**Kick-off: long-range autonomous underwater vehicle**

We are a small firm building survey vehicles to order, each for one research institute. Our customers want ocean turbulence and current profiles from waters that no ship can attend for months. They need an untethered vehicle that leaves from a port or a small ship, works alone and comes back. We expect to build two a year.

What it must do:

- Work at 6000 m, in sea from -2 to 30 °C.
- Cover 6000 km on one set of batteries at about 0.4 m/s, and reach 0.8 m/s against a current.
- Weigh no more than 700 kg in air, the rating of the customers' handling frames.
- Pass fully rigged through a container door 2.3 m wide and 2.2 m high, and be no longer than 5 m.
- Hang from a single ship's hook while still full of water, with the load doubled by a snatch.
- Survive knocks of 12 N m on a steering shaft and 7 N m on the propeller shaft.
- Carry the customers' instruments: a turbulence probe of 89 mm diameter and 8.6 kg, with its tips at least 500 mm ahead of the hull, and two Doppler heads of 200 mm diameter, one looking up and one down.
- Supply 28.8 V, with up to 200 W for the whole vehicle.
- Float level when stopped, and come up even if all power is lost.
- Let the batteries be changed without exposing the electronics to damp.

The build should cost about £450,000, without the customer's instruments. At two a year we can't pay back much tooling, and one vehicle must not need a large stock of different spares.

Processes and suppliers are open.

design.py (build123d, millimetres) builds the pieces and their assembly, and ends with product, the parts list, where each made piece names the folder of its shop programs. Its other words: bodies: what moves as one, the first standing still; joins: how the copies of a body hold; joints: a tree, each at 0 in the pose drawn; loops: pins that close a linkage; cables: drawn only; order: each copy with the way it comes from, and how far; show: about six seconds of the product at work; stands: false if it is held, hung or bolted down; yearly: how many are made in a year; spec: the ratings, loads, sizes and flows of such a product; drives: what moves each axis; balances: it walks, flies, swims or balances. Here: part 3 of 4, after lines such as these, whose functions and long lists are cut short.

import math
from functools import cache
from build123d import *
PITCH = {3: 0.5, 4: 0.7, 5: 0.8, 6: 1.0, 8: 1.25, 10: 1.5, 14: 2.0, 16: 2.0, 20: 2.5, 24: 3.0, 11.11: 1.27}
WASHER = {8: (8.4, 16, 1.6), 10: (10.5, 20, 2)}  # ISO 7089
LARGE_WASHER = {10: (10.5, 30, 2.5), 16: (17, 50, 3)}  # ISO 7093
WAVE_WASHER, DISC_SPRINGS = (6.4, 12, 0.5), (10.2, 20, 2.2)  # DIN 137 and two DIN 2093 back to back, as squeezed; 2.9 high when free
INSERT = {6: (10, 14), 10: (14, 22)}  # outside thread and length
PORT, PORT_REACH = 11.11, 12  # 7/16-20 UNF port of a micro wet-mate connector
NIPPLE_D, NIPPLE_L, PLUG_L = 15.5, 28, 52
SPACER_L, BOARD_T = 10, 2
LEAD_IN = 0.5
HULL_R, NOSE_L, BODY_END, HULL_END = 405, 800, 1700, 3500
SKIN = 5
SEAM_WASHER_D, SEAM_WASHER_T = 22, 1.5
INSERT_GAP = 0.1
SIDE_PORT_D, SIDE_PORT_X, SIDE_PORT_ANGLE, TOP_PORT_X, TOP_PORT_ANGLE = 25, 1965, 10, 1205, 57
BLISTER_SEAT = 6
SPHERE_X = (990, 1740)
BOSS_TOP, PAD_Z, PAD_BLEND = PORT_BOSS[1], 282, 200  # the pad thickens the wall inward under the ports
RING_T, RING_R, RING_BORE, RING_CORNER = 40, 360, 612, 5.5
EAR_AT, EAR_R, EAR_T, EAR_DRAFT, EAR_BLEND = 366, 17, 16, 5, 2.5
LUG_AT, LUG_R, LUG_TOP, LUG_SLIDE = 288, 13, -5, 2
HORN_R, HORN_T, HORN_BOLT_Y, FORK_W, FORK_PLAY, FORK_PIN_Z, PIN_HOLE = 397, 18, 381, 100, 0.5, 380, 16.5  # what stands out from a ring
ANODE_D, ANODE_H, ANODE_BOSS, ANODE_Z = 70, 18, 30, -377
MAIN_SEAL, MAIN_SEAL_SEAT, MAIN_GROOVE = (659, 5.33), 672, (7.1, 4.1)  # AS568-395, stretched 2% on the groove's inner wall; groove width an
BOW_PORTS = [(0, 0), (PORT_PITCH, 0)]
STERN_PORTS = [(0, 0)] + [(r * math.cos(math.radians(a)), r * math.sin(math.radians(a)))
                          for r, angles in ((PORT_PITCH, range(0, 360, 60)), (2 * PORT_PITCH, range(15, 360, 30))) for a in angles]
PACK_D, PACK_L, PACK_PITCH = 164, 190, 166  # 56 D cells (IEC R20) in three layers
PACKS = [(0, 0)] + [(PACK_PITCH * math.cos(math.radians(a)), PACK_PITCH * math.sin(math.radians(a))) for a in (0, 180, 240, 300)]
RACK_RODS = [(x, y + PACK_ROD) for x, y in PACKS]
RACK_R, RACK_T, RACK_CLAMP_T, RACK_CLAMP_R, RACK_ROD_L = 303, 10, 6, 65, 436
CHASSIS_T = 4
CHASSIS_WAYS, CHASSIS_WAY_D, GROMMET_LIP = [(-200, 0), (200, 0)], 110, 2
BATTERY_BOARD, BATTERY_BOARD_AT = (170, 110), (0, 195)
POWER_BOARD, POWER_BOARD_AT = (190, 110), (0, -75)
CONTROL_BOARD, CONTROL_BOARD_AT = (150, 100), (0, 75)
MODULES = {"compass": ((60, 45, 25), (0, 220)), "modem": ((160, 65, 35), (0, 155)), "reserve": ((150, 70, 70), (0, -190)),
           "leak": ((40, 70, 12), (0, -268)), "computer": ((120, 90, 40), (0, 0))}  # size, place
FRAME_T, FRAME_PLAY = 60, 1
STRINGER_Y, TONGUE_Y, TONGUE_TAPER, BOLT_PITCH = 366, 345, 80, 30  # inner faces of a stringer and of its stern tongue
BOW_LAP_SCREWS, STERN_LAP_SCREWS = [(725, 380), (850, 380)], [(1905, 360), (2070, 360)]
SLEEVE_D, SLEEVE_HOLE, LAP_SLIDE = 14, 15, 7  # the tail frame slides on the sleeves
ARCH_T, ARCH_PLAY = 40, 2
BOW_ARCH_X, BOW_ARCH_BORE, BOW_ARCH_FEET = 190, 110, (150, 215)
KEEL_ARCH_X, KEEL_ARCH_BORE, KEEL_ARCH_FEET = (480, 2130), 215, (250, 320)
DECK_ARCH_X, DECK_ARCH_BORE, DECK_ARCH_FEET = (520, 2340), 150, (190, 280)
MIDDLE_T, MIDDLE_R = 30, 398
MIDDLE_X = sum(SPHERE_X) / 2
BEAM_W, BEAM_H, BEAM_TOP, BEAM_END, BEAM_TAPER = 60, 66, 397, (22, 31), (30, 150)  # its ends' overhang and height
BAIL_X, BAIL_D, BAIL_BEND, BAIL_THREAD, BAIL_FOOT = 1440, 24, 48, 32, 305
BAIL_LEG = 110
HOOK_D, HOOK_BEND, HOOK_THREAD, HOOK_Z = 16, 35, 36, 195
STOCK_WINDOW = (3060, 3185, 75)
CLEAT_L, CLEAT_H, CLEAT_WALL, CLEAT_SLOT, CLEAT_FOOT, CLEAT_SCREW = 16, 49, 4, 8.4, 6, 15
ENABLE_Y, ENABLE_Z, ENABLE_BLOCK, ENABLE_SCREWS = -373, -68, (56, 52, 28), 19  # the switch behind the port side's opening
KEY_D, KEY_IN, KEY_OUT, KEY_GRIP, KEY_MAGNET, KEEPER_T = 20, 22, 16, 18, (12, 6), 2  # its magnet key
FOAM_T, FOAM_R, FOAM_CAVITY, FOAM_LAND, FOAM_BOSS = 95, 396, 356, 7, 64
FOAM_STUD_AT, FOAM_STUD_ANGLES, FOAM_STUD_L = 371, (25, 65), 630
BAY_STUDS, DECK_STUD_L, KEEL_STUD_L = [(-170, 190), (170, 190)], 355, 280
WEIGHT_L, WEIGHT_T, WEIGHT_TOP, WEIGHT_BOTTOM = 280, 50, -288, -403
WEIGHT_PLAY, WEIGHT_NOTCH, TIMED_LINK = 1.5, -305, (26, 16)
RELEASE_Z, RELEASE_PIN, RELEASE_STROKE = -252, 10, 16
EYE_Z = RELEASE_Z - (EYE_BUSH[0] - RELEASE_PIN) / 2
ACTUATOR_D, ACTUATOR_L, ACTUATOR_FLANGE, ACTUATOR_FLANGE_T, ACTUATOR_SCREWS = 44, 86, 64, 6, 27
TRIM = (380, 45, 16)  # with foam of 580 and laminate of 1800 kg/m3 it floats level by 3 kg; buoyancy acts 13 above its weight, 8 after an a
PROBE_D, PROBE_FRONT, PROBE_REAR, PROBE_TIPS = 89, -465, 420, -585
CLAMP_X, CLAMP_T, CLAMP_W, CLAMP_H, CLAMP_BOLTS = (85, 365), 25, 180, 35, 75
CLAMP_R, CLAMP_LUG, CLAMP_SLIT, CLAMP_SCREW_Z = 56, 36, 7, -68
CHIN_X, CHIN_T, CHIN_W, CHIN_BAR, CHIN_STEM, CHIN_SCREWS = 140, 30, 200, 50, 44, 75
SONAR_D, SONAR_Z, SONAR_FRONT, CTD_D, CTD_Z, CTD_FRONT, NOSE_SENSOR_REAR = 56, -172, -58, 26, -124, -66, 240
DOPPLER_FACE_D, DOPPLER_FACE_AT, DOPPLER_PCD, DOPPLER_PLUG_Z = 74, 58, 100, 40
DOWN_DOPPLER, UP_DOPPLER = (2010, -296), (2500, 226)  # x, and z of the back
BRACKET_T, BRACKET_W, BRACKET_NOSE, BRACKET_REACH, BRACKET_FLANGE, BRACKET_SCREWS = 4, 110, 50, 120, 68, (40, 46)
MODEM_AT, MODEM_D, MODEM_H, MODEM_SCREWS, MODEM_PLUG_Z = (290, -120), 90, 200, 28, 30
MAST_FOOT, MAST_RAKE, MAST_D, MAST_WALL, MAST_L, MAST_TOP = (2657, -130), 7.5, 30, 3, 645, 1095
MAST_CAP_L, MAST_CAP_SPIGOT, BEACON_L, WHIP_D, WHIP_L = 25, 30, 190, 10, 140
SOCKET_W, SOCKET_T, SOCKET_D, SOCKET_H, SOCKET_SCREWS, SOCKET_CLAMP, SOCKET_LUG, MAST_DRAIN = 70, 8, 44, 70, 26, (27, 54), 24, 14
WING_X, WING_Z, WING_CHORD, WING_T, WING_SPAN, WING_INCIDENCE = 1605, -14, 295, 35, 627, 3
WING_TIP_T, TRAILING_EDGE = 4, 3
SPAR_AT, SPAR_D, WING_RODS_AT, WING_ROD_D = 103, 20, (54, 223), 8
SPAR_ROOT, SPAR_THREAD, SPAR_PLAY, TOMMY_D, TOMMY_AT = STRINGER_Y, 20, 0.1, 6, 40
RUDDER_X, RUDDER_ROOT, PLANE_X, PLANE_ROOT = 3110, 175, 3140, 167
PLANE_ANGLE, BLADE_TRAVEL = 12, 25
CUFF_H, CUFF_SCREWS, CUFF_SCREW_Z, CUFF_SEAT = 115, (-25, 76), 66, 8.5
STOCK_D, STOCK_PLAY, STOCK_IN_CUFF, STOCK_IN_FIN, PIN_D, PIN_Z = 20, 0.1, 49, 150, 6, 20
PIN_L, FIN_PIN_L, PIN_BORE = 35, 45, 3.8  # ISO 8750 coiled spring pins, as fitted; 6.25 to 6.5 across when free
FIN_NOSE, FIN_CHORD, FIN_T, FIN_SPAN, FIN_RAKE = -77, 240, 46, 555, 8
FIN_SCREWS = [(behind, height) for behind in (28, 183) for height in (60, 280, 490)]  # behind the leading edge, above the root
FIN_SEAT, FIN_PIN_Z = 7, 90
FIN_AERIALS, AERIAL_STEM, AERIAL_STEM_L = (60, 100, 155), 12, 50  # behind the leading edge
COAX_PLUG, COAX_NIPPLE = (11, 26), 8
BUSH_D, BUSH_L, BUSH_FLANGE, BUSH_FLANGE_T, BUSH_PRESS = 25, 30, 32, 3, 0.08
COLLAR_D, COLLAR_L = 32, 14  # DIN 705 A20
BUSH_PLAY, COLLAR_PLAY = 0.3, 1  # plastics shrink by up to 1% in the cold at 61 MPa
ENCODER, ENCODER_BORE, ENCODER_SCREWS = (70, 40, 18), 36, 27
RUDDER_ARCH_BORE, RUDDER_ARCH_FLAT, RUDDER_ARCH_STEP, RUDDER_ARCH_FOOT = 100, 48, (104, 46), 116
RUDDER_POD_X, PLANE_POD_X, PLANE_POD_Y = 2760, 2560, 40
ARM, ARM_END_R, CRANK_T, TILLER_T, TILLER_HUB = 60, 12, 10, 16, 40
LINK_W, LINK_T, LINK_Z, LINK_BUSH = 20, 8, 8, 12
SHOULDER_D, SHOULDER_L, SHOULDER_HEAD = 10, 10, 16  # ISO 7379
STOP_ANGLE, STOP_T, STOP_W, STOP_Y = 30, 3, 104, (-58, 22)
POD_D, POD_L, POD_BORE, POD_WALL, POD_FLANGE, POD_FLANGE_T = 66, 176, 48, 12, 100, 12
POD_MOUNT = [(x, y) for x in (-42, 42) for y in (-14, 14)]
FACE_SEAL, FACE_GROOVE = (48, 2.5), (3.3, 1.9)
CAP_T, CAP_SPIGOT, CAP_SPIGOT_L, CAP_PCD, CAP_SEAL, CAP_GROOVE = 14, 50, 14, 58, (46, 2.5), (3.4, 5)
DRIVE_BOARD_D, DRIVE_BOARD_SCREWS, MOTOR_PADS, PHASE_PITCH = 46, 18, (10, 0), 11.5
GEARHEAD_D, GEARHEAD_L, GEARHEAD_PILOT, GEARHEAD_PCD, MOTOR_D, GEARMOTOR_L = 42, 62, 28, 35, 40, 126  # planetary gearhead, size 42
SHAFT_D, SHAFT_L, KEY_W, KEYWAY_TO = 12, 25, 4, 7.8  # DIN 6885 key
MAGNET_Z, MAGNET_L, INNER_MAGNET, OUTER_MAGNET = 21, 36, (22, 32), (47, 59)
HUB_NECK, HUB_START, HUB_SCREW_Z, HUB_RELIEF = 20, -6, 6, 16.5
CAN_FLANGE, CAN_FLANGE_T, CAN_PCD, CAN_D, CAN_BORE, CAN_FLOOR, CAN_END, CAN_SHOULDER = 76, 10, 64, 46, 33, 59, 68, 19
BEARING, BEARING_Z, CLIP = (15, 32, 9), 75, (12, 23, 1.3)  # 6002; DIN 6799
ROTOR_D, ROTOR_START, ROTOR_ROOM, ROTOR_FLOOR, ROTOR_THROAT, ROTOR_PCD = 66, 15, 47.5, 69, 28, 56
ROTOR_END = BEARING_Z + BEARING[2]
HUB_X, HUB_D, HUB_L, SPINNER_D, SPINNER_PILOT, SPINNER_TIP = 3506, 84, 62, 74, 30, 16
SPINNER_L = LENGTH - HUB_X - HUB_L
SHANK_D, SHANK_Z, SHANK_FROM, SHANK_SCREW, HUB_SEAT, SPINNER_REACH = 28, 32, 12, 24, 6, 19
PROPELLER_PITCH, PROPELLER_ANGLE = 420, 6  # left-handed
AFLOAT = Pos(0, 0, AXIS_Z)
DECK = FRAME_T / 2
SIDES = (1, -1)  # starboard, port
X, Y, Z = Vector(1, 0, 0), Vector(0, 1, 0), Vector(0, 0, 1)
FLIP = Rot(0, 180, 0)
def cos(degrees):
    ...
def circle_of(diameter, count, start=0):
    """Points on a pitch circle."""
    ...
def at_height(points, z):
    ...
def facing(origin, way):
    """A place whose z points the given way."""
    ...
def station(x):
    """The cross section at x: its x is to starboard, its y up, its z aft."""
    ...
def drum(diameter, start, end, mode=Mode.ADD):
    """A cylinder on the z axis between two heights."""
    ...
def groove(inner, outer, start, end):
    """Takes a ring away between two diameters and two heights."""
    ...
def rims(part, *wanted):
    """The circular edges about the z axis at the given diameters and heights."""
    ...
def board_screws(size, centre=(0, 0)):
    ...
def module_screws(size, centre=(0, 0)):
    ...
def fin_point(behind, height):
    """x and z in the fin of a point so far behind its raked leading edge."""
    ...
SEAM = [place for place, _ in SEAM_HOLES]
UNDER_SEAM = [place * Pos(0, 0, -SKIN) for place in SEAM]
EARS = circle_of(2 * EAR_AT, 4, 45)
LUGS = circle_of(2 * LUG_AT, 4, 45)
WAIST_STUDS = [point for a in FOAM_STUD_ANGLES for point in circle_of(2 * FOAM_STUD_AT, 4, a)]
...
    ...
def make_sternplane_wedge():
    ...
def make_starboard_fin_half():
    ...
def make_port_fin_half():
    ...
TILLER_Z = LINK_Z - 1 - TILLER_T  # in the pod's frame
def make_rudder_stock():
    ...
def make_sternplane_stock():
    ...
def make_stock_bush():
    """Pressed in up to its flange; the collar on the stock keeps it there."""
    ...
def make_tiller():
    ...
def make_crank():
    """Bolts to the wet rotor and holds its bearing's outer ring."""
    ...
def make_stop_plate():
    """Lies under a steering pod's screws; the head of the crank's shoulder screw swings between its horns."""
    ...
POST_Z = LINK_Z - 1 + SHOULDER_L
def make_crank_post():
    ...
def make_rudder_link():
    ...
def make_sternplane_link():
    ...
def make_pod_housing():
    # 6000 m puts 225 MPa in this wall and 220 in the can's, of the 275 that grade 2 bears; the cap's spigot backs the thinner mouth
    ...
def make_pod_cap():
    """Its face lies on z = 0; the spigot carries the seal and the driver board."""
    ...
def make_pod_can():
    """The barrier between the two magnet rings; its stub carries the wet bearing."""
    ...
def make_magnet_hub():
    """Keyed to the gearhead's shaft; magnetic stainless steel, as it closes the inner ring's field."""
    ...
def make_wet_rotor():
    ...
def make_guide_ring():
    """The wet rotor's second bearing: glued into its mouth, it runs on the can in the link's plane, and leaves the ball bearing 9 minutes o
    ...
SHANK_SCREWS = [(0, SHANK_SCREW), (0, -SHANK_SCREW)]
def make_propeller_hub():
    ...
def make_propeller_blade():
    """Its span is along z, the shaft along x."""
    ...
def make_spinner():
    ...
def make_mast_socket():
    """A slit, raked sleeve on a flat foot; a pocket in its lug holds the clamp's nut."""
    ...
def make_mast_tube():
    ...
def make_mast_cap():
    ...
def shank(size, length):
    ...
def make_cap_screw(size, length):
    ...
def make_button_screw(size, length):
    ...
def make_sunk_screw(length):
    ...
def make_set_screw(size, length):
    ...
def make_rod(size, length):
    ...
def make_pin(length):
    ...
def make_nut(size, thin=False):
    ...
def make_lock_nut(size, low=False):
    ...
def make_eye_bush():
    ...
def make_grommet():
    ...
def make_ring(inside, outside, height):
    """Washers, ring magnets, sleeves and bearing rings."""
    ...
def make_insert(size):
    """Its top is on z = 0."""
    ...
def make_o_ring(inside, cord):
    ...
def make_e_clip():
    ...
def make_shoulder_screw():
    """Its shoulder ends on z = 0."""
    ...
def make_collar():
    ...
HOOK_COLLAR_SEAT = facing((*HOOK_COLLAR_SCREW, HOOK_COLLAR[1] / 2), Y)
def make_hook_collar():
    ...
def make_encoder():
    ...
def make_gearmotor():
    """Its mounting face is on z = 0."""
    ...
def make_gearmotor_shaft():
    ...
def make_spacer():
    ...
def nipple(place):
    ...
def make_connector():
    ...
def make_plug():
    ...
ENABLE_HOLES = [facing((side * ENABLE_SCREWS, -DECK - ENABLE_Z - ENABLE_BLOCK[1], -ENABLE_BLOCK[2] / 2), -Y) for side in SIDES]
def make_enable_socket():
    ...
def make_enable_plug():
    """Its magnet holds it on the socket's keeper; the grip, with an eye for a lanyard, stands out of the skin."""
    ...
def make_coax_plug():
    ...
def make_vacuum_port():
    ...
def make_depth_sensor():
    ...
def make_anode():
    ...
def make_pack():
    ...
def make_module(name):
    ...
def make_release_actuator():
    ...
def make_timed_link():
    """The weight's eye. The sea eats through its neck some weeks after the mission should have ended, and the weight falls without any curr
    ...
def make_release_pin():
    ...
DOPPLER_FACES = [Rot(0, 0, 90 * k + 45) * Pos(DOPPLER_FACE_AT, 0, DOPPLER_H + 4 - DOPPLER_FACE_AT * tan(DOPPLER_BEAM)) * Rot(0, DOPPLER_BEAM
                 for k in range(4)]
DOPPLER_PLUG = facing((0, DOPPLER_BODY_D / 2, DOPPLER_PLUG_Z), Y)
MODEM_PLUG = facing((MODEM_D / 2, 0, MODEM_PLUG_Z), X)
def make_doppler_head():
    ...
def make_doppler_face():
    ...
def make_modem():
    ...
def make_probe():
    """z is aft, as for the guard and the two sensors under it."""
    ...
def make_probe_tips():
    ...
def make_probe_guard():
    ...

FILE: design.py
@cache
def make_nose_sonar():
    with BuildPart() as part:
        drum(SONAR_D, SONAR_FRONT, NOSE_SENSOR_REAR)
        fillet(rims(part, (SONAR_D, SONAR_FRONT)), 12)
        groove(SONAR_D - 6, SONAR_D + 2, SONAR_FRONT + 45, SONAR_FRONT + 53)
        nipple(Pos(0, 0, NOSE_SENSOR_REAR))
    return part.part

@cache
def make_ctd():
    with BuildPart() as part:
        drum(CTD_D, CTD_FRONT, NOSE_SENSOR_REAR)
        drum(CTD_D + 10, CTD_FRONT, CTD_FRONT + 14)
        drum(12, CTD_FRONT, CTD_FRONT + 60, Mode.SUBTRACT)
        nipple(Pos(0, 0, NOSE_SENSOR_REAR))
    return part.part


WHIP_Z = SOCKET_T + MAST_L + MAST_CAP_L


@cache
def make_whip():
    with BuildPart() as part:
        shank(10, 15)
        drum(MAST_D, 0, BEACON_L)
        chamfer(rims(part, (MAST_D, BEACON_L)), 7)
        drum(WHIP_D + 4, 0, BEACON_L + 20)
        drum(WHIP_D, 0, BEACON_L + WHIP_L)
        drum(2, 0, (MAST_TOP - DECK) / cos(MAST_RAKE) - WHIP_Z)
    return part.part


@cache
def make_aerial(plugged, *steps):
    """A beacon or aerial on a stem; a step is a diameter and the height at which it ends."""
    with BuildPart() as part:
        shank(AERIAL_STEM, AERIAL_STEM_L)
        if plugged:
            shank(COAX_NIPPLE, AERIAL_STEM_L + COAX_NIPPLE)
        start = 0
        for diameter, end in steps:
            drum(diameter, start, end)
            start = end
    return part.part


STROBE, GPS_AERIAL, RADIO_AERIAL = ((34, 48), (26, 72), (20, 90)), ((30, 30), (22, 52)), ((16, 10), (4, 112), (16, 130))


# ================================================================ where each copy stands
def within(frames, places):
    """The places repeated in each of the frames."""
    return [frame * place for frame in frames for place in places]


def raised(places, height):
    return [place * Pos(0, 0, height) for place in places]


def under(points, z):
    """Places for screws that go in upward."""
    return [place * FLIP for place in at_height(points, z)]


HALF_TURN = Rot(0, 0, 180)
BOW_SPHERE, STERN_SPHERE = SPHERES = [station(x) for x in SPHERE_X]
HEMISPHERES = within(SPHERES, [FLIP, Pos()])  # from the bow aft
BOW_POLE, STERN_POLE = raised([HEMISPHERES[0], HEMISPHERES[3]], BOSS_TOP)
RACK_FACES = [BOW_SPHERE * Pos(0, 0, LUG_TOP + RACK_T), BOW_SPHERE * Pos(0, 0, LUG_TOP) * FLIP]
CHASSIS_FACE, CHASSIS_BACK = STERN_SPHERE * Pos(0, 0, LUG_TOP + CHASSIS_T), STERN_SPHERE * Pos(0, 0, LUG_TOP)
POD_CAPS = raised(PODS, -POD_L)
SPACERS = (within(RACK_FACES[:1], at_height(board_screws(BATTERY_BOARD, BATTERY_BOARD_AT), 0))
           + within([CHASSIS_FACE], at_height(board_screws(POWER_BOARD, POWER_BOARD_AT) + board_screws(CONTROL_BOARD, CONTROL_BOARD_AT), 0))
           + within(POD_CAPS, at_height(circle_of(2 * DRIVE_BOARD_SCREWS, 2), CAP_SPIGOT_L)))
STERN_PORT_PLACES = within([STERN_POLE], at_height(STERN_PORTS, 0))
POD_PORTS = within(POD_CAPS, [Pos(0, 0, -CAP_T) * FLIP])
CONNECTORS = [BOW_POLE * Pos(*BOW_PORTS[1])] + STERN_PORT_PLACES[2:] + POD_PORTS

MIDDLE = station(MIDDLE_X)
FOAM_FACES = [MIDDLE * turn * Rot(0, 0, 90 * k) * Pos(0, 0, MIDDLE_T / 2) for turn in (Pos(), FLIP) for k in range(4)]
WAIST_ENDS = [MIDDLE * turn * Pos(x, y, MIDDLE_T / 2 + 3 * FOAM_T) for turn in (Pos(), FLIP) for x, y in WAIST_STUDS]
BOW_DECK, STERN_DECK, BOW_KEEL, STERN_KEEL = BAYS = [station(x) for x in DECK_ARCH_X] + [station(x) * HALF_TURN for x in KEEL_ARCH_X]
BAY_SPANS = [(-2 * FOAM_T, ARCH_T + FOAM_T), (-3 * FOAM_T, ARCH_T), (-FOAM_T, ARCH_T + FOAM_T + TRIM[2]), (0, ARCH_T + 2 * FOAM_T + TRIM[2])]
BAY_ENDS = [frame * place for frame, (front, back) in zip(BAYS, BAY_SPANS) for place in at_height(BAY_STUDS, back) + under(BAY_STUDS, front)]
BAY_RODS = [within([frame], at_height(BAY_STUDS, (front + back + length) / 2))
            for frame, (front, back), length in zip(BAYS, BAY_SPANS, 2 * [DECK_STUD_L] + 2 * [KEEL_STUD_L])]
ENABLE = Location(Plane((SIDE_PORT_X, ENABLE_Y, ENABLE_Z), x_dir=X, z_dir=-Y))
ACTUATOR = MIDDLE * Pos(0, RELEASE_Z, MIDDLE_T / 2)
LUG_SEATS = within([RACK_FACES[0], CHASSIS_FACE], at_height(LUGS, 0))
MODULE_PLACES = {name: CHASSIS_BACK * Pos(*centre) * FLIP for name, (_, centre) in MODULES.items()}
BOW_LEAK_PROBE = RACK_FACES[0] * Pos(*MODULES["leak"][1])

ARCH_SEATS = (under([(x + ARCH_T / 2, side * y) for x, feet in ((BOW_ARCH_X, BOW_ARCH_FEET), *((x, DECK_ARCH_FEET) for x in DECK_ARCH_X))
                     for y in feet for side in SIDES], -DECK)
              + [Pos(x + ARCH_T / 2, side * y, DECK) for x in KEEL_ARCH_X for y in KEEL_ARCH_FEET for side in SIDES])
MIDDLE_INSERTS = [facing((MIDDLE_X, side * STRINGER_Y, z), Y * side) for side in SIDES for z in (BOLT_PITCH / 2, -BOLT_PITCH / 2)]
RUDDER_ARCH_SEATS = within(RUDDER_SIDES, [Pos(0, side * RUDDER_ARCH_FOOT, RUDDER_ARCH_STEP[1]) for side in SIDES])
LAP_SEATS = [Pos(x, side * y, DECK) for x, y in BOW_LAP_SCREWS + STERN_LAP_SCREWS for side in SIDES]
HOOK_SEATS = [facing((BOW_ARCH_X, 0, HOOK_Z), -X), facing((BOW_ARCH_X + ARCH_T, 0, HOOK_Z), X)]
HOOK_CLAMP = HOOK_SEATS[0] * Pos(0, 0, LARGE_WASHER[16][2])
PROBE, PROBE_CLAMPS = station(0), [station(x) for x in CLAMP_X]
DOPPLERS = [Pos(DOWN_DOPPLER[0], 0, DOWN_DOPPLER[1]) * Rot(180, 0, 0), Pos(UP_DOPPLER[0], 0, UP_DOPPLER[1]) * HALF_TURN]
MODEM = Pos(*MODEM_AT, -DECK) * Rot(180, 0, 0)
NOSE_SENSORS = [Pos(0, 0, z) * station(0) for z in (SONAR_Z, CTD_Z)]
SENSOR_PLUGS = [PROBE * Pos(0, 0, PROBE_REAR), *raised(NOSE_SENSORS, NOSE_SENSOR_REAR), MODEM * MODEM_PLUG, *within(DOPPLERS, [DOPPLER_PLUG])]

SWING = Rot(0, 0, PLANE_ANGLE)
ROTORS = [THRUSTER_POD * Rot(0, 0, PROPELLER_ANGLE), RUDDER_POD, PLANE_POD * SWING]
TILLERS = [RUDDER_POD * Pos(RUDDER_X - RUDDER_POD_X, 0, 0), PLANE_POD * Pos(PLANE_X - PLANE_POD_X, 0, 0) * SWING]
CRANK_PINS, TILLER_PINS = within(ROTORS[1:], [Pos(0, -ARM, 0)]), within(TILLERS, [Pos(0, -ARM, 0)])
LINKS = [CRANK_PINS[0] * Pos(0, 0, LINK_Z), CRANK_PINS[1] * Rot(0, 0, -PLANE_ANGLE) * Pos(0, 0, LINK_Z)]
STOCKS = [Pos(RUDDER_X, 0, 0), PLANE_SIDES[0] * SWING]
RUDDER_ARCHES = [station(RUDDER_X - ARCH_T / 2) * turn for turn in (Pos(), HALF_TURN)]
BUSHES = raised(RUDDER_SIDES, RUDDER_ARCH_BORE) + raised(PLANE_SIDES, STOCK_WINDOW[2])
COLLARS = [stock_place * turn * Pos(0, 0, reach - BUSH_FLANGE_T - COLLAR_PLAY - COLLAR_L) * Rot(0, 0, 90)
           for turn in (Pos(), Rot(180, 0, 0)) for stock_place, reach in zip(STOCKS, (RUDDER_ARCH_BORE, STOCK_WINDOW[2]))]
BLADES = [RUDDER_SIDES[1] * Pos(0, 0, RUDDER_ROOT), STOCKS[1] * Pos(0, 0, PLANE_ROOT), STOCKS[1] * Rot(180, 0, 0) * Pos(0, 0, PLANE_ROOT)]
FIN = Pos(RUDDER_X, 0, RUDDER_ROOT)
AERIALS = [FIN * Pos(fin_point(x, FIN_SPAN)[0], 0, FIN_SPAN) for x in FIN_AERIALS]
HUB = ROTORS[0] * Pos(0, 0, ROTOR_END)
WING_ROOTS = [WING * Pos(0, y, 0) for y in (HULL_R, -HULL_R - WING_SPAN)]


def slab(bay, k):
    """The k-th slab of foam behind a bay's arch, or before it if k is negative."""
    return bay * Pos(0, 0, k * FOAM_T if k < 0 else ARCH_T + (k - 1) * FOAM_T)


def cuff_seats(side):
    return within(BLADES, [facing((x, side * CUFF_SEAT, CUFF_SCREW_Z), Y * side) for x in CUFF_SCREWS])


AT = {
    "Upper fairing": [Pos()], "Lower fairing": [Pos()], "Blister": [Pos()],
    "Seam insert": raised(UNDER_SEAM, -INSERT_GAP), "Seam washer": SEAM, "Seam screw": raised(SEAM, SEAM_WASHER_T),
    "Blister screw": raised(BLISTER_SEATS, BLISTER_SEAT), "Blister nut": [place * FLIP for place in raised(BLISTER_SEATS, -SKIN - 0.05)],

    "Equator ring": SPHERES, "Bow hemisphere": HEMISPHERES[:1], "Inner hemisphere": HEMISPHERES[1:3], "Stern hemisphere": HEMISPHERES[3:],
    "Equator seal": raised(HEMISPHERES, RING_T / 2 - MAIN_GROOVE[1] / 2), "Ear screw": within(HEMISPHERES, at_height(EARS, RING_T / 2 + EAR_T)),
    "Anode": within(SPHERES, [facing((0, ANODE_Z, 0), -Y)]),
    "Vacuum port": [BOW_POLE, STERN_POLE], "Depth sensor": STERN_PORT_PLACES[1:2], "Connector": CONNECTORS,
    "Red plug": CONNECTORS[:6] + POD_PORTS, "Green plug": CONNECTORS[6:13] + CONNECTORS[14:18] + SENSOR_PLUGS,
    "Blanking plug": CONNECTORS[13:14],
    "Enable socket": [ENABLE], "Enable screw": within([ENABLE], ENABLE_HOLES), "Enable plug": [ENABLE],
    "Key magnet": raised([ENABLE], KEY_MAGNET[1] - KEY_IN), "Keeper": raised([ENABLE], -KEY_IN),
    "Cable cleat": CLEATS, "Cleat screw": within(CLEATS, [Pos(0, -CLEAT_SCREW, CLEAT_FOOT)]),
    "Rack plate": [BOW_SPHERE * Pos(0, 0, LUG_TOP)], "Battery pack": within(RACK_FACES, at_height(PACKS, 0)), "Rack clamp": raised(RACK_FACES, PACK_L),
    "Rack rod": within([BOW_SPHERE], at_height(RACK_RODS, RACK_ROD_L / 2)), "Rack washer": within(RACK_FACES, at_height(RACK_RODS, PACK_L + RACK_CLAMP_T)),
    "Rack nut": within(RACK_FACES, at_height(RACK_RODS, PACK_L + RACK_CLAMP_T + WASHER[10][2])),
    "Lug washer": LUG_SEATS, "Lug screw": raised(LUG_SEATS, WASHER[8][2]), "Chassis": [CHASSIS_BACK],
    "Grommet": within([CHASSIS_BACK], at_height(CHASSIS_WAYS, 0)),
    "Compass": [MODULE_PLACES["compass"]], "Satellite modem": [MODULE_PLACES["modem"]], "Release battery": [MODULE_PLACES["reserve"]],
    "Mission computer": [MODULE_PLACES["computer"]], "Leak probe": [MODULE_PLACES["leak"], BOW_LEAK_PROBE],
    "Leak probe screw": within([BOW_LEAK_PROBE], under(module_screws(MODULES["leak"][0]), -RACK_T)),
    "Module screw": [CHASSIS_FACE * place for module in MODULES.values() for place in at_height(module_screws(*module), 0)],
    "Board spacer": SPACERS, "Board screw": raised(SPACERS, SPACER_L + BOARD_T),
    "Battery board": [RACK_FACES[0] * Pos(*BATTERY_BOARD_AT, SPACER_L)], "Power board": [CHASSIS_FACE * Pos(*POWER_BOARD_AT, SPACER_L)],
    "Control board": [CHASSIS_FACE * Pos(*CONTROL_BOARD_AT, SPACER_L)], "Drive board": raised(POD_CAPS, CAP_SPIGOT_L + SPACER_L),

    "Middle frame": raised([MIDDLE], -MIDDLE_T / 2), "Inner foam": FOAM_FACES, "Middle foam": raised(FOAM_FACES, FOAM_T),
    "Outer foam": raised(FOAM_FACES, 2 * FOAM_T), "Bay foam": [slab(BOW_DECK, -2), slab(STERN_DECK, -1), slab(BOW_KEEL, -1), slab(STERN_KEEL, 1), slab(STERN_KEEL, 2)],
    "Deck foam": [slab(BOW_DECK, -1), slab(STERN_DECK, -2)], "Dome foam": [slab(BOW_DECK, 1), slab(STERN_DECK, -3), slab(BOW_KEEL, 1)],
    "Waist stud": within([MIDDLE], at_height(WAIST_STUDS, FOAM_STUD_L / 2)), "Deck stud": BAY_RODS[0] + BAY_RODS[1], "Bow stud": BAY_RODS[2],
    "Stern stud": BAY_RODS[3],
    "Foam washer": WAIST_ENDS + BAY_ENDS, "Foam nut": raised(WAIST_ENDS + BAY_ENDS, WASHER[8][2]),
    "Release actuator": [ACTUATOR], "Release pin": [ACTUATOR],
    "Actuator screw": within([ACTUATOR], at_height(circle_of(2 * ACTUATOR_SCREWS, 4, 45), ACTUATOR_FLANGE_T)),
    "Timed link": [Pos(MIDDLE_X - MIDDLE_T / 2 - WEIGHT_PLAY - TIMED_LINK[1] / 2, 0, WEIGHT_TOP)],
    "Abort weight": [Pos(MIDDLE_X, WEIGHT_T / 2, 0) * Location(Plane.XZ)], "Eye bush": [facing((MIDDLE_X - MIDDLE_T / 2 - WEIGHT_PLAY, 0, EYE_Z), X)],
    "Trim weight": within([slab(BOW_KEEL, 2), slab(STERN_KEEL, 3)], [Pos(0, BAY_STUDS[0][1])]),

    "Starboard stringer": [Pos()], "Port stringer": [Pos()], "Starboard rail": [Pos()], "Port rail": [Pos()], "Tail frame": [Pos()],
    "Rail bolt": RAIL_BOLTS, "Ring bolt": [Pos(x, side * HORN_BOLT_Y, DECK + HORN_T) for x in SPHERE_X for side in SIDES],
    "Lap sleeve": raised(LAP_SEATS, -DECK), "Lap washer": LAP_SEATS, "Lap screw": raised(LAP_SEATS, LARGE_WASHER[10][2]),
    "Arch washer": ARCH_SEATS, "Arch disc spring": raised(ARCH_SEATS, WASHER[10][2]), "Arch screw": raised(ARCH_SEATS, WASHER[10][2] + DISC_SPRINGS[2]),
    "Frame insert": raised(ARCH_SEATS, -FRAME_T) + MIDDLE_INSERTS,
    "Tail insert": within(PODS, at_height(POD_MOUNT, -POD_FLANGE_T)) + raised(RUDDER_ARCH_SEATS, DECK - RUDDER_ARCH_STEP[1]),
    "Keel arch": BAYS[2:], "Bow arch": [station(BOW_ARCH_X)], "Deck arch": BAYS[:2], "Rudder arch": RUDDER_ARCHES,
    "Rudder arch washer": RUDDER_ARCH_SEATS, "Rudder arch screw": raised(RUDDER_ARCH_SEATS, WAVE_WASHER[2]),
    "Lifting beam": [Pos()], "Beam bolt": [facing((x, -FORK_W / 2, FORK_PIN_Z), -Y) for x in SPHERE_X],
    "Beam nut": [Location(Plane((x, FORK_W / 2, FORK_PIN_Z), x_dir=X, z_dir=Y)) for x in SPHERE_X], "Bail": [Pos(BAIL_X, 0, 0)],
    "Bail nut": [place * Rot(0, 0, 90) for place in under([(BAIL_X + side * BAIL_LEG, 0) for side in SIDES], BEAM_TOP - BEAM_H)],
    "Bail set screw": raised(BAIL_SCREWS, BAIL_D / 2 + 16 - BEAM_W / 2),
    "Nose hook": [Pos()], "Hook washer": HOOK_SEATS, "Hook collar": [HOOK_CLAMP], "Hook collar screw": [HOOK_CLAMP * HOOK_COLLAR_SEAT],
    "Hook nut": raised(HOOK_SEATS[1:], LARGE_WASHER[16][2]),

    "Probe": [PROBE], "Probe tips": [PROBE], "Probe guard": [PROBE],
    "Probe clamp": PROBE_CLAMPS, "Clamp bolt": [Pos(x + CLAMP_T / 2, side * CLAMP_BOLTS, DECK + CLAMP_H) for x in CLAMP_X for side in SIDES],
    "Clamp screw": within(PROBE_CLAMPS, [facing((CLAMP_LUG / 2, CLAMP_SCREW_Z, CLAMP_T / 2), X)]),
    "Clamp nut": within(PROBE_CLAMPS, [facing((-CLAMP_LUG / 2, CLAMP_SCREW_Z, CLAMP_T / 2), -X)]),
    "Chin frame": [station(CHIN_X)], "Chin screw": [Pos(CHIN_X + CHIN_T / 2, side * CHIN_SCREWS, DECK) for side in SIDES],
    "Nose sonar": NOSE_SENSORS[:1], "CTD": NOSE_SENSORS[1:],
    "Sensor set screw": SENSOR_SCREWS,
    "Doppler head": DOPPLERS, "Doppler face": within(DOPPLERS, DOPPLER_FACES), "Doppler bracket": DOPPLERS,
    "Doppler screw": within(DOPPLERS, under(circle_of(DOPPLER_PCD, 4, 45), -BRACKET_T)),
    "Bracket screw": within(DOPPLERS, [facing((BRACKET_REACH - BRACKET_T, side * BRACKET_SCREWS[0], -BRACKET_SCREWS[1]), -X) for side in SIDES]),
    "Acoustic modem": [MODEM], "Modem screw": within([MODEM], under([(side * MODEM_SCREWS, 0) for side in SIDES], -FRAME_T)),
    "Mast socket": [Pos(*MAST_FOOT, DECK)], "Mast tube": raised([MAST], SOCKET_T), "Mast cap": raised([MAST], SOCKET_T + MAST_L),
    "Whip aerial": raised([MAST], WHIP_Z), "Mast clamp screw": [MAST_CLAMP], "Mast clamp nut": [MAST_NUT],
    "Socket screw": [Pos(MAST_FOOT[0] + sx * SOCKET_SCREWS, MAST_FOOT[1] + sy * SOCKET_SCREWS, DECK + SOCKET_T) for sx in SIDES for sy in SIDES],

    "Pod housing": PODS, "Pod can": PODS, "Pod cap": POD_CAPS, "Can seal": raised(PODS, -FACE_GROOVE[1] / 2),
    "Cap seal": raised(POD_CAPS, CAP_GROOVE[1] + CAP_GROOVE[0] / 2), "Can screw": within(PODS, at_height(circle_of(CAN_PCD, 6, 30), CAN_FLANGE_T)),
    "Cap screw": within(POD_CAPS, under(circle_of(CAP_PCD, 4, 45), -CAP_T)), "Stop plate": PODS[1:],
    "Pod screw": within(PODS[:1] + raised(PODS[1:], STOP_T), at_height(POD_MOUNT, 0)),
    "Thruster gearmotor": raised(PODS[:1], -POD_WALL), "Thruster gearmotor shaft": raised(ROTORS[:1], -POD_WALL),
    "Steering gearmotor": raised(PODS[1:], -POD_WALL), "Steering gearmotor shaft": raised(ROTORS[1:], -POD_WALL),
    "Gearhead screw": within(PODS, at_height(circle_of(GEARHEAD_PCD, 4, 45), -POD_WALL / 2 - LEAD_IN)),
    "Magnet hub": ROTORS, "Hub set screw": within(ROTORS, [facing((0.01 - SHAFT_D / 2 - 10, 0, HUB_SCREW_Z), -X)]),
    "Inner magnet": raised(ROTORS, MAGNET_Z), "Outer magnet": raised(ROTORS, MAGNET_Z), "Wet rotor": ROTORS, "Guide ring": ROTORS,
    "Bearing inner ring": raised(PODS, BEARING_Z), "Bearing outer ring": raised(ROTORS, BEARING_Z), "Bearing clip": raised(PODS, ROTOR_END + 0.02),

    "Crank": raised(ROTORS[1:], ROTOR_END), "Crank screw": within(ROTORS[1:], at_height(circle_of(ROTOR_PCD, 4, 45), ROTOR_END + CRANK_T)),
    "Crank post": raised(CRANK_PINS, POST_Z), "Post screw": raised(CRANK_PINS, ROTOR_END + CRANK_T),
    "Rudder link": LINKS[:1], "Sternplane link": LINKS[1:], "Link bush": raised(CRANK_PINS + TILLER_PINS, LINK_Z - 0.85),
    "Shoulder screw": [place * FLIP for place in raised(CRANK_PINS, POST_Z)] + raised(TILLER_PINS, LINK_Z - 1),
    "Tiller": raised(TILLERS, TILLER_Z), "Tiller pin": within(TILLERS, [facing((-PIN_L / 2, 0, TILLER_Z + TILLER_T / 2), X)]),
    "Rudder stock": STOCKS[:1], "Sternplane stock": STOCKS[1:], "Stock bush": BUSHES, "Collar": COLLARS[:2], "Encoder magnet": COLLARS[2:],
    "Collar screw": within(COLLARS, [facing((-STOCK_D / 2 - 6, 0, COLLAR_L / 2), -X)]),
    "Encoder": ENCODERS, "Encoder screw": within(ENCODERS, at_height(ENCODER_HOLES, ENCODER[2])),
    "Rudder wedge": RUDDER_SIDES, "Sternplane wedge": PLANE_SIDES, "Wedge screw": within(PLANE_SIDES, WEDGE_SCREW_SEATS),
    "Blade cuff": BLADES, "Tail blade": BLADES, "Cuff screw": cuff_seats(1), "Cuff nut": cuff_seats(-1),
    "Blade pin": within(BLADES, [facing((0, -PIN_L / 2, PIN_Z), Y)]), "Fin pin": [FIN * facing((0, -FIN_PIN_L / 2, FIN_PIN_Z), Y)],
    "Starboard fin half": [FIN], "Port fin half": [FIN],
    "Fin screw": [FIN * facing((x, -FIN_SEAT, z), -Y) for x, z in (fin_point(*screw) for screw in FIN_SCREWS)],
    "Strobe": AERIALS[:1], "GPS aerial": AERIALS[1:2], "Radio aerial": AERIALS[2:],
    "Aerial plug": [place * FLIP for place in raised(AERIALS[1:], -AERIAL_STEM_L)],

    "Propeller hub": [HUB], "Hub screw": within([HUB], at_height(circle_of(ROTOR_PCD, 4, 45), HUB_L - HUB_SEAT)),
    "Propeller blade": [Pos(HUB_X + SHANK_Z, 0, 0) * Rot(PROPELLER_ANGLE + turn, 0, 0) for turn in (0, 180)],
    "Shank screw": within([HUB], at_height(SHANK_SCREWS, HUB_L - HUB_SEAT)),
    "Spinner": raised([HUB], HUB_L), "Spinner screw": raised([HUB], HUB_L + SPINNER_L - 8),

    "Wing spar": spar_places([SPAR_AT], SPAR_ROOT), "Wing rod": spar_places(WING_RODS_AT, SPAR_ROOT),
    "Wing half": within(WING_ROOTS, [Pos(), Pos(0, WING_SPAN, 0) * Rot(180, 0, 0)]),
    "Wing tip": [WING * Location(Plane((0, side * (HULL_R + WING_SPAN), 0), x_dir=X, z_dir=Y * side)) for side in SIDES],
    "Spar screw": spar_places([SPAR_AT], HULL_R + WING_SPAN + WING_TIP_T), "Rod screw": spar_places(WING_RODS_AT, HULL_R + WING_SPAN + WING_TIP_T),
}


def places(piece):
    return [AFLOAT * place for place in AT[piece]]


if __name__ == "__main__":
    assembly = Compound(children=[
        *[place * make_upper_fairing() for place in places("Upper fairing")],  # Upper fairing
        *[place * make_lower_fairing() for place in places("Lower fairing")],  # Lower fairing
        *[place * make_blister() for place in places("Blister")],  # Blister
        *[place * make_insert(6) for place in places("Seam insert")],  # Seam insert
        *[place * make_ring(6.4, SEAM_WASHER_D, SEAM_WASHER_T) for place in places("Seam washer")],  # Seam washer
        *[place * make_button_screw(6, 20) for place in places("Seam screw")],  # Seam screw
        *[place * make_button_screw(4, 16) for place in places("Blister screw")],  # Blister screw
        *[place * make_nut(4) for place in places("Blister nut")],  # Blister nut
        *[place * make_equator_ring() for place in places("Equator ring")],  # Equator ring
        *[place * make_bow_hemisphere() for place in places("Bow hemisphere")],  # Bow hemisphere
        *[place * make_inner_hemisphere() for place in places("Inner hemisphere")],  # Inner hemisphere
        *[place * make_stern_hemisphere() for place in places("Stern hemisphere")],  # Stern hemisphere
        *[place * make_o_ring(MAIN_SEAL_SEAT, MAIN_SEAL[1]) for place in places("Equator seal")],  # Equator seal
        *[place * make_cap_screw(10, 35) for place in places("Ear screw")],  # Ear screw
        *[place * make_anode() for place in places("Anode")],  # Anode
        *[place * make_vacuum_port() for place in places("Vacuum port")],  # Vacuum port
        *[place * make_depth_sensor() for place in places("Depth sensor")],  # Depth sensor
        *[place * make_connector() for place in places("Connector")],  # Connector
        *[place * make_plug() for place in places("Red plug")],  # Red plug
        *[place * make_plug() for place in places("Green plug")],  # Green plug
        *[place * make_plug() for place in places("Blanking plug")],  # Blanking plug
        *[place * make_enable_socket() for place in places("Enable socket")],  # Enable socket
        *[place * make_cap_screw(6, 65) for place in places("Enable screw")],  # Enable screw
        *[place * make_enable_plug() for place in places("Enable plug")],  # Enable plug
        *[place * make_rod(*KEY_MAGNET) for place in places("Key magnet")],  # Key magnet
        *[place * make_rod(KEY_MAGNET[0], KEEPER_T) for place in places("Keeper")],  # Keeper

        *[place * make_cable_cleat() for place in places("Cable cleat")],  # Cable cleat
        *[place * make_cap_screw(5, 20) for place in places("Cleat screw")],  # Cleat screw
        *[place * make_rack_plate() for place in places("Rack plate")],  # Rack plate
        *[place * make_pack() for place in places("Battery pack")],  # Battery pack
        *[place * make_rack_clamp() for place in places("Rack clamp")],  # Rack clamp
        *[place * make_rod(10, RACK_ROD_L) for place in places("Rack rod")],  # Rack rod
        *[place * make_ring(*WASHER[10]) for place in places("Rack washer")],  # Rack washer
        *[place * make_lock_nut(10) for place in places("Rack nut")],  # Rack nut
        *[place * make_ring(*WASHER[8]) for place in places("Lug washer")],  # Lug washer
        *[place * make_cap_screw(8, 25) for place in places("Lug screw")],  # Lug screw
        *[place * make_chassis() for place in places("Chassis")],  # Chassis
        *[place * make_grommet() for place in places("Grommet")],  # Grommet
        *[place * make_module("compass") for place in places("Compass")],  # Compass
        *[place * make_module("modem") for place in places("Satellite modem")],  # Satellite modem
        *[place * make_module("reserve") for place in places("Release battery")],  # Release battery
        *[place * make_module("leak") for place in places("Leak probe")],  # Leak probe
        *[place * make_cap_screw(4, 16) for place in places("Leak probe screw")],  # Leak probe screw
        *[place * make_module("computer") for place in places("Mission computer")],  # Mission computer
        *[place * make_cap_screw(4, 12) for place in places("Module screw")],  # Module screw
        *[place * make_spacer() for place in places("Board spacer")],  # Board spacer
        *[place * make_cap_screw(3, 6) for place in places("Board screw")],  # Board screw
        *[place * make_battery_board() for place in places("Battery board")],  # Battery board
        *[place * make_power_board() for place in places("Power board")],  # Power board
        *[place * make_control_board() for place in places("Control board")],  # Control board
        *[place * make_drive_board() for place in places("Drive board")],  # Drive board
        *[place * make_middle_frame() for place in places("Middle frame")],  # Middle frame
        *[place * make_inner_foam() for place in places("Inner foam")],  # Inner foam
        *[place * make_middle_foam() for place in places("Middle foam")],  # Middle foam
        *[place * make_outer_foam() for place in places("Outer foam")],  # Outer foam
        *[place * make_bay_foam() for place in places("Bay foam")],  # Bay foam
        *[place * make_deck_foam() for place in places("Deck foam")],  # Deck foam
        *[place * make_dome_foam() for place in places("Dome foam")],  # Dome foam
        *[place * make_rod(8, FOAM_STUD_L) for place in places("Waist stud")],  # Waist stud
        *[place * make_rod(8, KEEL_STUD_L) for place in places("Bow stud")],  # Bow stud
        *[place * make_rod(8, KEEL_STUD_L) for place in places("Stern stud")],  # Stern stud
        *[place * make_rod(8, DECK_STUD_L) for place in places("Deck stud")],  # Deck stud
        *[place * make_ring(*WASHER[8]) for place in places("Foam washer")],  # Foam washer
        *[place * make_lock_nut(8) for place in places("Foam nut")],  # Foam nut
        *[place * make_release_actuator() for place in places("Release actuator")],  # Release actuator
        *[place * make_release_pin() for place in places("Release pin")],  # Release pin
        *[place * make_cap_screw(4, 20) for place in places("Actuator screw")],  # Actuator screw
        *[place * make_abort_weight() for place in places("Abort weight")],  # Abort weight
        *[place * make_timed_link() for place in places("Timed link")],  # Timed link
        *[place * make_eye_bush() for place in places("Eye bush")],  # Eye bush
        *[place * make_trim_weight() for place in places("Trim weight")],  # Trim weight
        *[place * make_starboard_stringer() for place in places("Starboard stringer")],  # Starboard stringer
        *[place * make_port_stringer() for place in places("Port stringer")],  # Port stringer
        *[place * make_starboard_rail() for place in places("Starboard rail")],  # Starboard rail
        *[place * make_port_rail() for place in places("Port rail")],  # Port rail
        *[place * make_tail_frame() for place in places("Tail frame")],  # Tail frame
        *[place * make_sunk_screw(55) for place in places("Rail bolt")],  # Rail bolt
        *[place * make_sunk_screw(40) for place in places("Ring bolt")],  # Ring bolt
        *[place * make_insert(10) for place in places("Frame insert")],  # Frame insert
        *[place * make_insert(6) for place in places("Tail insert")],  # Tail insert
        *[place * make_ring(WASHER[10][0], SLEEVE_D, DECK) for place in places("Lap sleeve")],  # Lap sleeve
        *[place * make_ring(*LARGE_WASHER[10]) for place in places("Lap washer")],  # Lap washer
        *[place * make_cap_screw(10, 60) for place in places("Lap screw")],  # Lap screw
        *[place * make_ring(*WASHER[10]) for place in places("Arch washer")],  # Arch washer
        *[place * make_ring(*DISC_SPRINGS) for place in places("Arch disc spring")],  # Arch disc spring
        *[place * make_cap_screw(10, 90) for place in places("Arch screw")],  # Arch screw
        *[place * make_keel_arch() for place in places("Keel arch")],  # Keel arch
        *[place * make_bow_arch() for place in places("Bow arch")],  # Bow arch
        *[place * make_deck_arch() for place in places("Deck arch")],  # Deck arch
        *[place * make_rudder_arch() for place in places("Rudder arch")],  # Rudder arch
        *[place * make_ring(*WAVE_WASHER) for place in places("Rudder arch washer")],  # Rudder arch washer
        *[place * make_cap_screw(6, 30) for place in places("Rudder arch screw")],  # Rudder arch screw
        *[place * make_lifting_beam() for place in places("Lifting beam")],  # Lifting beam
        *[place * make_cap_screw(16, 120) for place in places("Beam bolt")],  # Beam bolt
        *[place * make_lock_nut(16) for place in places("Beam nut")],  # Beam nut
        *[place * make_bail() for place in places("Bail")],  # Bail
        *[place * make_lock_nut(BAIL_D, low=True) for place in places("Bail nut")],  # Bail nut
        *[place * make_set_screw(8, 16) for place in places("Bail set screw")],  # Bail set screw
        *[place * make_nose_hook() for place in places("Nose hook")],  # Nose hook
        *[place * make_ring(*LARGE_WASHER[16]) for place in places("Hook washer")],  # Hook washer
        *[place * make_hook_collar() for place in places("Hook collar")],  # Hook collar
        *[place * make_cap_screw(5, 12) for place in places("Hook collar screw")],  # Hook collar screw
        *[place * make_lock_nut(16) for place in places("Hook nut")],  # Hook nut
        *[place * make_probe() for place in places("Probe")],  # Probe
        *[place * make_probe_tips() for place in places("Probe tips")],  # Probe tips
        *[place * make_probe_guard() for place in places("Probe guard")],  # Probe guard
        *[place * make_probe_clamp() for place in places("Probe clamp")],  # Probe clamp
        *[place * make_cap_screw(8, 60) for place in places("Clamp bolt")],  # Clamp bolt
        *[place * make_cap_screw(6, 45) for place in places("Clamp screw")],  # Clamp screw
        *[place * make_lock_nut(6) for place in places("Clamp nut")],  # Clamp nut
        *[place * make_chin_frame() for place in places("Chin frame")],  # Chin frame
        *[place * make_cap_screw(8, 80) for place in places("Chin screw")],  # Chin screw
        *[place * make_nose_sonar() for place in places("Nose sonar")],  # Nose sonar
        *[place * make_ctd() for place in places("CTD")],  # CTD
        *[place * make_set_screw(8, 16) for place in places("Sensor set screw")],  # Sensor set screw
        *[place * make_doppler_head() for place in places("Doppler head")],  # Doppler head
        *[place * make_doppler_face() for place in places("Doppler face")],  # Doppler face
        *[place * make_doppler_bracket() for place in places("Doppler bracket")],  # Doppler bracket
        *[place * make_cap_screw(6, 16) for place in places("Doppler screw")],  # Doppler screw
        *[place * make_cap_screw(8, 30) for place in places("Bracket screw")],  # Bracket screw
        *[place * make_modem() for place in places("Acoustic modem")],  # Acoustic modem
        *[place * make_cap_screw(6, 70) for place in places("Modem screw")],  # Modem screw
        *[place * make_mast_socket() for place in places("Mast socket")],  # Mast socket
        *[place * make_mast_tube() for place in places("Mast tube")],  # Mast tube
        *[place * make_mast_cap() for place in places("Mast cap")],  # Mast cap
        *[place * make_whip() for place in places("Whip aerial")],  # Whip aerial
        *[place * make_cap_screw(6, 35) for place in places("Mast clamp screw")],  # Mast clamp screw
        *[place * make_lock_nut(6) for place in places("Mast clamp nut")],  # Mast clamp nut
        *[place * make_cap_screw(6, 25) for place in places("Socket screw")],  # Socket screw
        *[place * make_pod_housing() for place in places("Pod housing")],  # Pod housing
        *[place * make_pod_can() for place in places("Pod can")],  # Pod can
        *[place * make_pod_cap() for place in places("Pod cap")],  # Pod cap
        *[place * make_o_ring(*FACE_SEAL) for place in places("Can seal")],  # Can seal
        *[place * make_o_ring(*CAP_SEAL) for place in places("Cap seal")],  # Cap seal
        *[place * make_cap_screw(4, 16) for place in places("Can screw")],  # Can screw
        *[place * make_cap_screw(4, 20) for place in places("Cap screw")],  # Cap screw
        *[place * make_stop_plate() for place in places("Stop plate")],  # Stop plate
        *[place * make_cap_screw(6, 30) for place in places("Pod screw")],  # Pod screw
        *[place * make_gearmotor() for place in places("Thruster gearmotor")],  # Thruster gearmotor
        *[place * make_gearmotor_shaft() for place in places("Thruster gearmotor shaft")],  # Thruster gearmotor shaft
        *[place * make_gearmotor() for place in places("Steering gearmotor")],  # Steering gearmotor
        *[place * make_gearmotor_shaft() for place in places("Steering gearmotor shaft")],  # Steering gearmotor shaft
        *[place * make_cap_screw(4, 12) for place in places("Gearhead screw")],  # Gearhead screw
        *[place * make_magnet_hub() for place in places("Magnet hub")],  # Magnet hub
        *[place * make_set_screw(4, 10) for place in places("Hub set screw")],  # Hub set screw
        *[place * make_ring(*INNER_MAGNET, MAGNET_L) for place in places("Inner magnet")],  # Inner magnet
        *[place * make_ring(*OUTER_MAGNET, MAGNET_L) for place in places("Outer magnet")],  # Outer magnet
        *[place * make_wet_rotor() for place in places("Wet rotor")],  # Wet rotor
        *[place * make_guide_ring() for place in places("Guide ring")],  # Guide ring
        *[place * make_ring(BEARING[0], 20.4, BEARING[2]) for place in places("Bearing inner ring")],  # Bearing inner ring
        *[place * make_ring(20.46, BEARING[1], BEARING[2]) for place in places("Bearing outer ring")],  # Bearing outer ring
        *[place * make_e_clip() for place in places("Bearing clip")],  # Bearing clip
        *[place * make_crank() for place in places("Crank")],  # Crank
        *[place * make_cap_screw(5, 20) for place in places("Crank screw")],  # Crank screw
        *[place * make_crank_post() for place in places("Crank post")],  # Crank post
        *[place * make_cap_screw(8, 25) for place in places("Post screw")],  # Post screw
        *[place * make_rudder_link() for place in places("Rudder link")],  # Rudder link
        *[place * make_sternplane_link() for place in places("Sternplane link")],  # Sternplane link
        *[place * make_ring(SHOULDER_D + 0.05, LINK_BUSH, SHOULDER_L - 0.3) for place in places("Link bush")],  # Link bush
        *[place * make_shoulder_screw() for place in places("Shoulder screw")],  # Shoulder screw
        *[place * make_tiller() for place in places("Tiller")],  # Tiller
        *[place * make_pin(PIN_L) for place in places("Tiller pin")],  # Tiller pin
        *[place * make_rudder_stock() for place in places("Rudder stock")],  # Rudder stock
        *[place * make_sternplane_stock() for place in places("Sternplane stock")],  # Sternplane stock
        *[place * make_stock_bush() for place in places("Stock bush")],  # Stock bush
        *[place * make_collar() for place in places("Collar")],  # Collar
        *[place * make_collar() for place in places("Encoder magnet")],  # Encoder magnet
        *[place * make_set_screw(6, 6) for place in places("Collar screw")],  # Collar screw
        *[place * make_encoder() for place in places("Encoder")],  # Encoder
        *[place * make_cap_screw(4, 30) for place in places("Encoder screw")],  # Encoder screw
        *[place * make_rudder_wedge() for place in places("Rudder wedge")],  # Rudder wedge
        *[place * make_sternplane_wedge() for place in places("Sternplane wedge")],  # Sternplane wedge
        *[place * make_cap_screw(5, 35) for place in places("Wedge screw")],  # Wedge screw
        *[place * make_blade_cuff() for place in places("Blade cuff")],  # Blade cuff
        *[place * make_tail_blade() for place in places("Tail blade")],  # Tail blade
        *[place * make_button_screw(5, 20) for place in places("Cuff screw")],  # Cuff screw
        *[place * make_nut(5, True) for place in places("Cuff nut")],  # Cuff nut
        *[place * make_pin(PIN_L) for place in places("Blade pin")],  # Blade pin
        *[place * make_pin(FIN_PIN_L) for place in places("Fin pin")],  # Fin pin
        *[place * make_starboard_fin_half() for place in places("Starboard fin half")],  # Starboard fin half
        *[place * make_port_fin_half() for place in places("Port fin half")],  # Port fin half
        *[place * make_cap_screw(5, 20) for place in places("Fin screw")],  # Fin screw
        *[place * make_aerial(False, *STROBE) for place in places("Strobe")],  # Strobe
        *[place * make_aerial(True, *GPS_AERIAL) for place in places("GPS aerial")],  # GPS aerial
        *[place * make_aerial(True, *RADIO_AERIAL) for place in places("Radio aerial")],  # Radio aerial
        *[place * make_coax_plug() for place in places("Aerial plug")],  # Aerial plug
        *[place * make_propeller_hub() for place in places("Propeller hub")],  # Propeller hub
        *[place * make_cap_screw(5, 65) for place in places("Hub screw")],  # Hub screw
        *[place * make_propeller_blade() for place in places("Propeller blade")],  # Propeller blade
        *[place * make_cap_screw(5, 50) for place in places("Shank screw")],  # Shank screw
        *[place * make_spinner() for place in places("Spinner")],  # Spinner
        *[place * make_cap_screw(6, 60) for place in places("Spinner screw")],  # Spinner screw
        *[place * make_wing_spar() for place in places("Wing spar")],  # Wing spar
        *[place * make_wing_rod() for place in places("Wing rod")],  # Wing rod
        *[place * make_wing_half() for place in places("Wing half")],  # Wing half
        *[place * make_wing_tip() for place in places("Wing tip")],  # Wing tip
        *[place * make_button_screw(8, 20) for place in places("Spar screw")],  # Spar screw
        *[place * make_button_screw(4, 12) for place in places("Rod screw")],  # Rod screw
    ])


# ================================================================ the pieces' list
def made(folder, material, finish, *threads):
    return {"folder": folder, "material": material, "finish": finish, **({"threads": list(threads)} if threads else {})}


def standard(name):
    return {"bought": name, "material": "stainless steel 316", "finish": "stainless steel"}


def unit(name, finish, grams, *threads):
    return {"bought": name, "finish": finish, "grams": grams, **({"threads": list(threads)} if threads else {})}


def point(place, x=0, y=0, z=0):
    return [round(value, 3) for value in (place * Pos(x, y, z)).position]


def way_of(place):
    return [round(value, 5) + 0 for value in Plane(place).z_dir]


def thread(male, size, place, length, pitch=None):
    """A thread that runs down the -z of a place."""
    return {"male": male, "d": size, "pitch": pitch or PITCH[size], "from": point(place), "to": point(place, z=-length)}


def sleeve_thread(male, place):
    return thread(male, NIPPLE_D, place * Pos(0, 0, NIPPLE_L), NIPPLE_L - 12, 1.5)


def module_threads(name):
    return [thread(False, 4, place, 10) for place in under(module_screws(MODULES[name][0]), 0)]


def spar_threads(side):
    return [thread(False, size, place, SPAR_THREAD) for size, positions in ((SPAR_D, [SPAR_AT]), (WING_ROD_D, WING_RODS_AT))
            for place in on_side(spar_places(positions, SPAR_ROOT + SPAR_THREAD), side)]


def insert(size, grams):
    outside, length = INSERT[size]
    return unit(f"threaded insert M{size} x {length}, outside M{outside}, stainless 316", "stainless steel", grams,
                thread(True, outside, Pos(), length), thread(False, size, Pos(), length))


PORT_THREAD = thread(True, PORT, Pos(), PORT_REACH)
COLLAR_THREAD = thread(False, 6, facing((-COLLAR_D / 2, 0, COLLAR_L / 2), -X), (COLLAR_D - STOCK_D) / 2)
GEARHEAD_THREADS = [thread(False, 4, place, 10) for place in at_height(circle_of(GEARHEAD_PCD, 4, 45), 0)]
PLUG = "micro wet-mate cable plug, keyed, with locking sleeve, 8 contacts of 5 A"
ACTUATOR_NAME = "linear actuator with lead screw and end switches, oil filled, 6000 m, 20 to 32 V 12 W, 300 N, 10 mm/s, stroke 16"
PROBE_NAME = "turbulence probe with guard, 6000 m, 10 to 32 V 1.5 W"
DOPPLER_NAME = "Doppler velocity log and current profiler 300 kHz, 6000 m, 20 to 32 V 4 W"
THRUSTER_MOTOR = "gearmotor 24 V 100 W: brushless motor with Hall sensors, 0.22 Nm, planetary gearbox 26:1"
STEERING_MOTOR = "gearmotor 24 V 15 W: brushless motor with Hall sensors, 0.03 Nm, planetary gearbox 353:1"
WET_BEARING = "ceramic ball bearing 6002, 15 x 32 x 9"
ENCODER_NAME = "absolute magnetic ring encoder, potted, 6000 m, 5 V"
SWITCH_NAME, KEY_NAME = "potted reed switch with a steel keeper, moulded on its lead, 700 bar", "pull-out magnet key for a reed switch"
COAX_THREAD = thread(True, COAX_NIPPLE, Pos(0, 0, -AERIAL_STEM_L), COAX_NIPPLE, 0.75)

PIECES = {
    "Upper fairing": made("upper_fairing", "bakelite", "#f2b705 paint"),
    "Lower fairing": made("lower_fairing", "bakelite", "#f2b705 paint"),
    "Blister": made("blister", "PA12", "#c9b88a paint"),
    "Equator ring": made("equator_ring", "aluminium 7075-T6", "#6f6d45 anodised aluminium"),
    "Bow hemisphere": made("bow_hemisphere", "aluminium 7075-T6", "#6f6d45 anodised aluminium"),
    "Inner hemisphere": made("inner_hemisphere", "aluminium 7075-T6", "#6f6d45 anodised aluminium"),
    "Stern hemisphere": made("stern_hemisphere", "aluminium 7075-T6", "#6f6d45 anodised aluminium"),
    "Rack plate": made("rack_plate", "phenolic laminate", "#b9c49a plastic"),
    "Rack clamp": made("rack_clamp", "phenolic laminate", "#b9c49a plastic"),
    "Chassis": made("chassis", "aluminium 5052-H32", "aluminium"),
    "Battery board": made("battery_board", "FR4", "green plastic"),
    "Power board": made("power_board", "FR4", "green plastic"),
    "Control board": made("control_board", "FR4", "green plastic"),
    "Drive board": made("drive_board", "FR4", "green plastic"),
    "Middle frame": made("middle_frame", "PP", "white plastic"),
    "Inner foam": made("inner_foam", "foam", "#e3cf2a plastic"),
    "Middle foam": made("middle_foam", "foam", "#e3cf2a plastic"),
    "Outer foam": made("outer_foam", "foam", "#e3cf2a plastic"),
    "Bay foam": made("bay_foam", "foam", "#e3cf2a plastic"),
    "Deck foam": made("deck_foam", "foam", "#e3cf2a plastic"),
    "Dome foam": made("dome_foam", "foam", "#e3cf2a plastic"),
    "Abort weight": made("abort_weight", "mild steel S235", "#f2b705 paint"),
    "Trim weight": made("trim_weight", "stainless steel 316", "stainless steel"),
    "Starboard stringer": made("starboard_stringer", "aluminium 6061-T6", "#6f6d45 anodised aluminium", *spar_threads(1)),
    "Port stringer": made("port_stringer", "aluminium 6061-T6", "#6f6d45 anodised aluminium", *spar_threads(-1)),
    "Starboard rail": made("starboard_rail", "PP", "white plastic"),
    "Port rail": made("port_rail", "PP", "white plastic"),
    "Tail frame": made("tail_frame", "PP", "white plastic"),
    "Keel arch": made("keel_arch", "PP", "white plastic"),
    "Bow arch": made("bow_arch", "PP", "white plastic"),
    "Deck arch": made("deck_arch", "PP", "white plastic"),
    "Rudder arch": made("rudder_arch", "PP", "white plastic"),
    "Lifting beam": made("lifting_beam", "aluminium 7075-T6", "#6f6d45 anodised aluminium"),
    "Bail": made("bail", "stainless steel 316", "stainless steel"),
    "Nose hook": made("nose_hook", "stainless steel 316", "stainless steel"),
    "Probe clamp": made("probe_clamp", "PP", "white plastic"),
    "Chin frame": made("chin_frame", "PP", "white plastic"),
    "Doppler bracket": made("doppler_bracket", "stainless steel 316", "stainless steel"),
    "Mast socket": made("mast_socket", "PA12", "black plastic"),
    "Mast tube": made("mast_tube", "phenolic laminate", "#23282f paint"),
    "Mast cap": made("mast_cap", "PVC", "black plastic"),
    "Pod housing": made("pod_housing", "titanium grade 2", "titanium"),
    "Pod can": made("pod_can", "titanium grade 2", "titanium"),
    "Pod cap": made("pod_cap", "titanium grade 2", "titanium"),
    "Magnet hub": made("magnet_hub", "stainless steel 430", "stainless steel"),
    "Wet rotor": made("wet_rotor", "stainless steel 316", "stainless steel"),
    "Guide ring": made("guide_ring", "phenolic laminate", "#7a4a28 plastic"),
    "Crank": made("crank", "stainless steel 316", "stainless steel"),
    "Crank post": made("crank_post", "stainless steel 316", "stainless steel"),
    "Rudder link": made("rudder_link", "stainless steel 316", "stainless steel"),
    "Sternplane link": made("sternplane_link", "stainless steel 316", "stainless steel"),
    "Tiller": made("tiller", "stainless steel 316", "stainless steel"),
    "Rudder stock": made("rudder_stock", "stainless steel 316", "stainless steel"),
    "Sternplane stock": made("sternplane_stock", "stainless steel 316", "stainless steel"),
    "Stock bush": made("stock_bush", "acetal (POM)", "black plastic"),
    "Rudder wedge": made("rudder_wedge", "PA12", "#17181c paint"),
    "Sternplane wedge": made("sternplane_wedge", "PA12", "#17181c paint"),
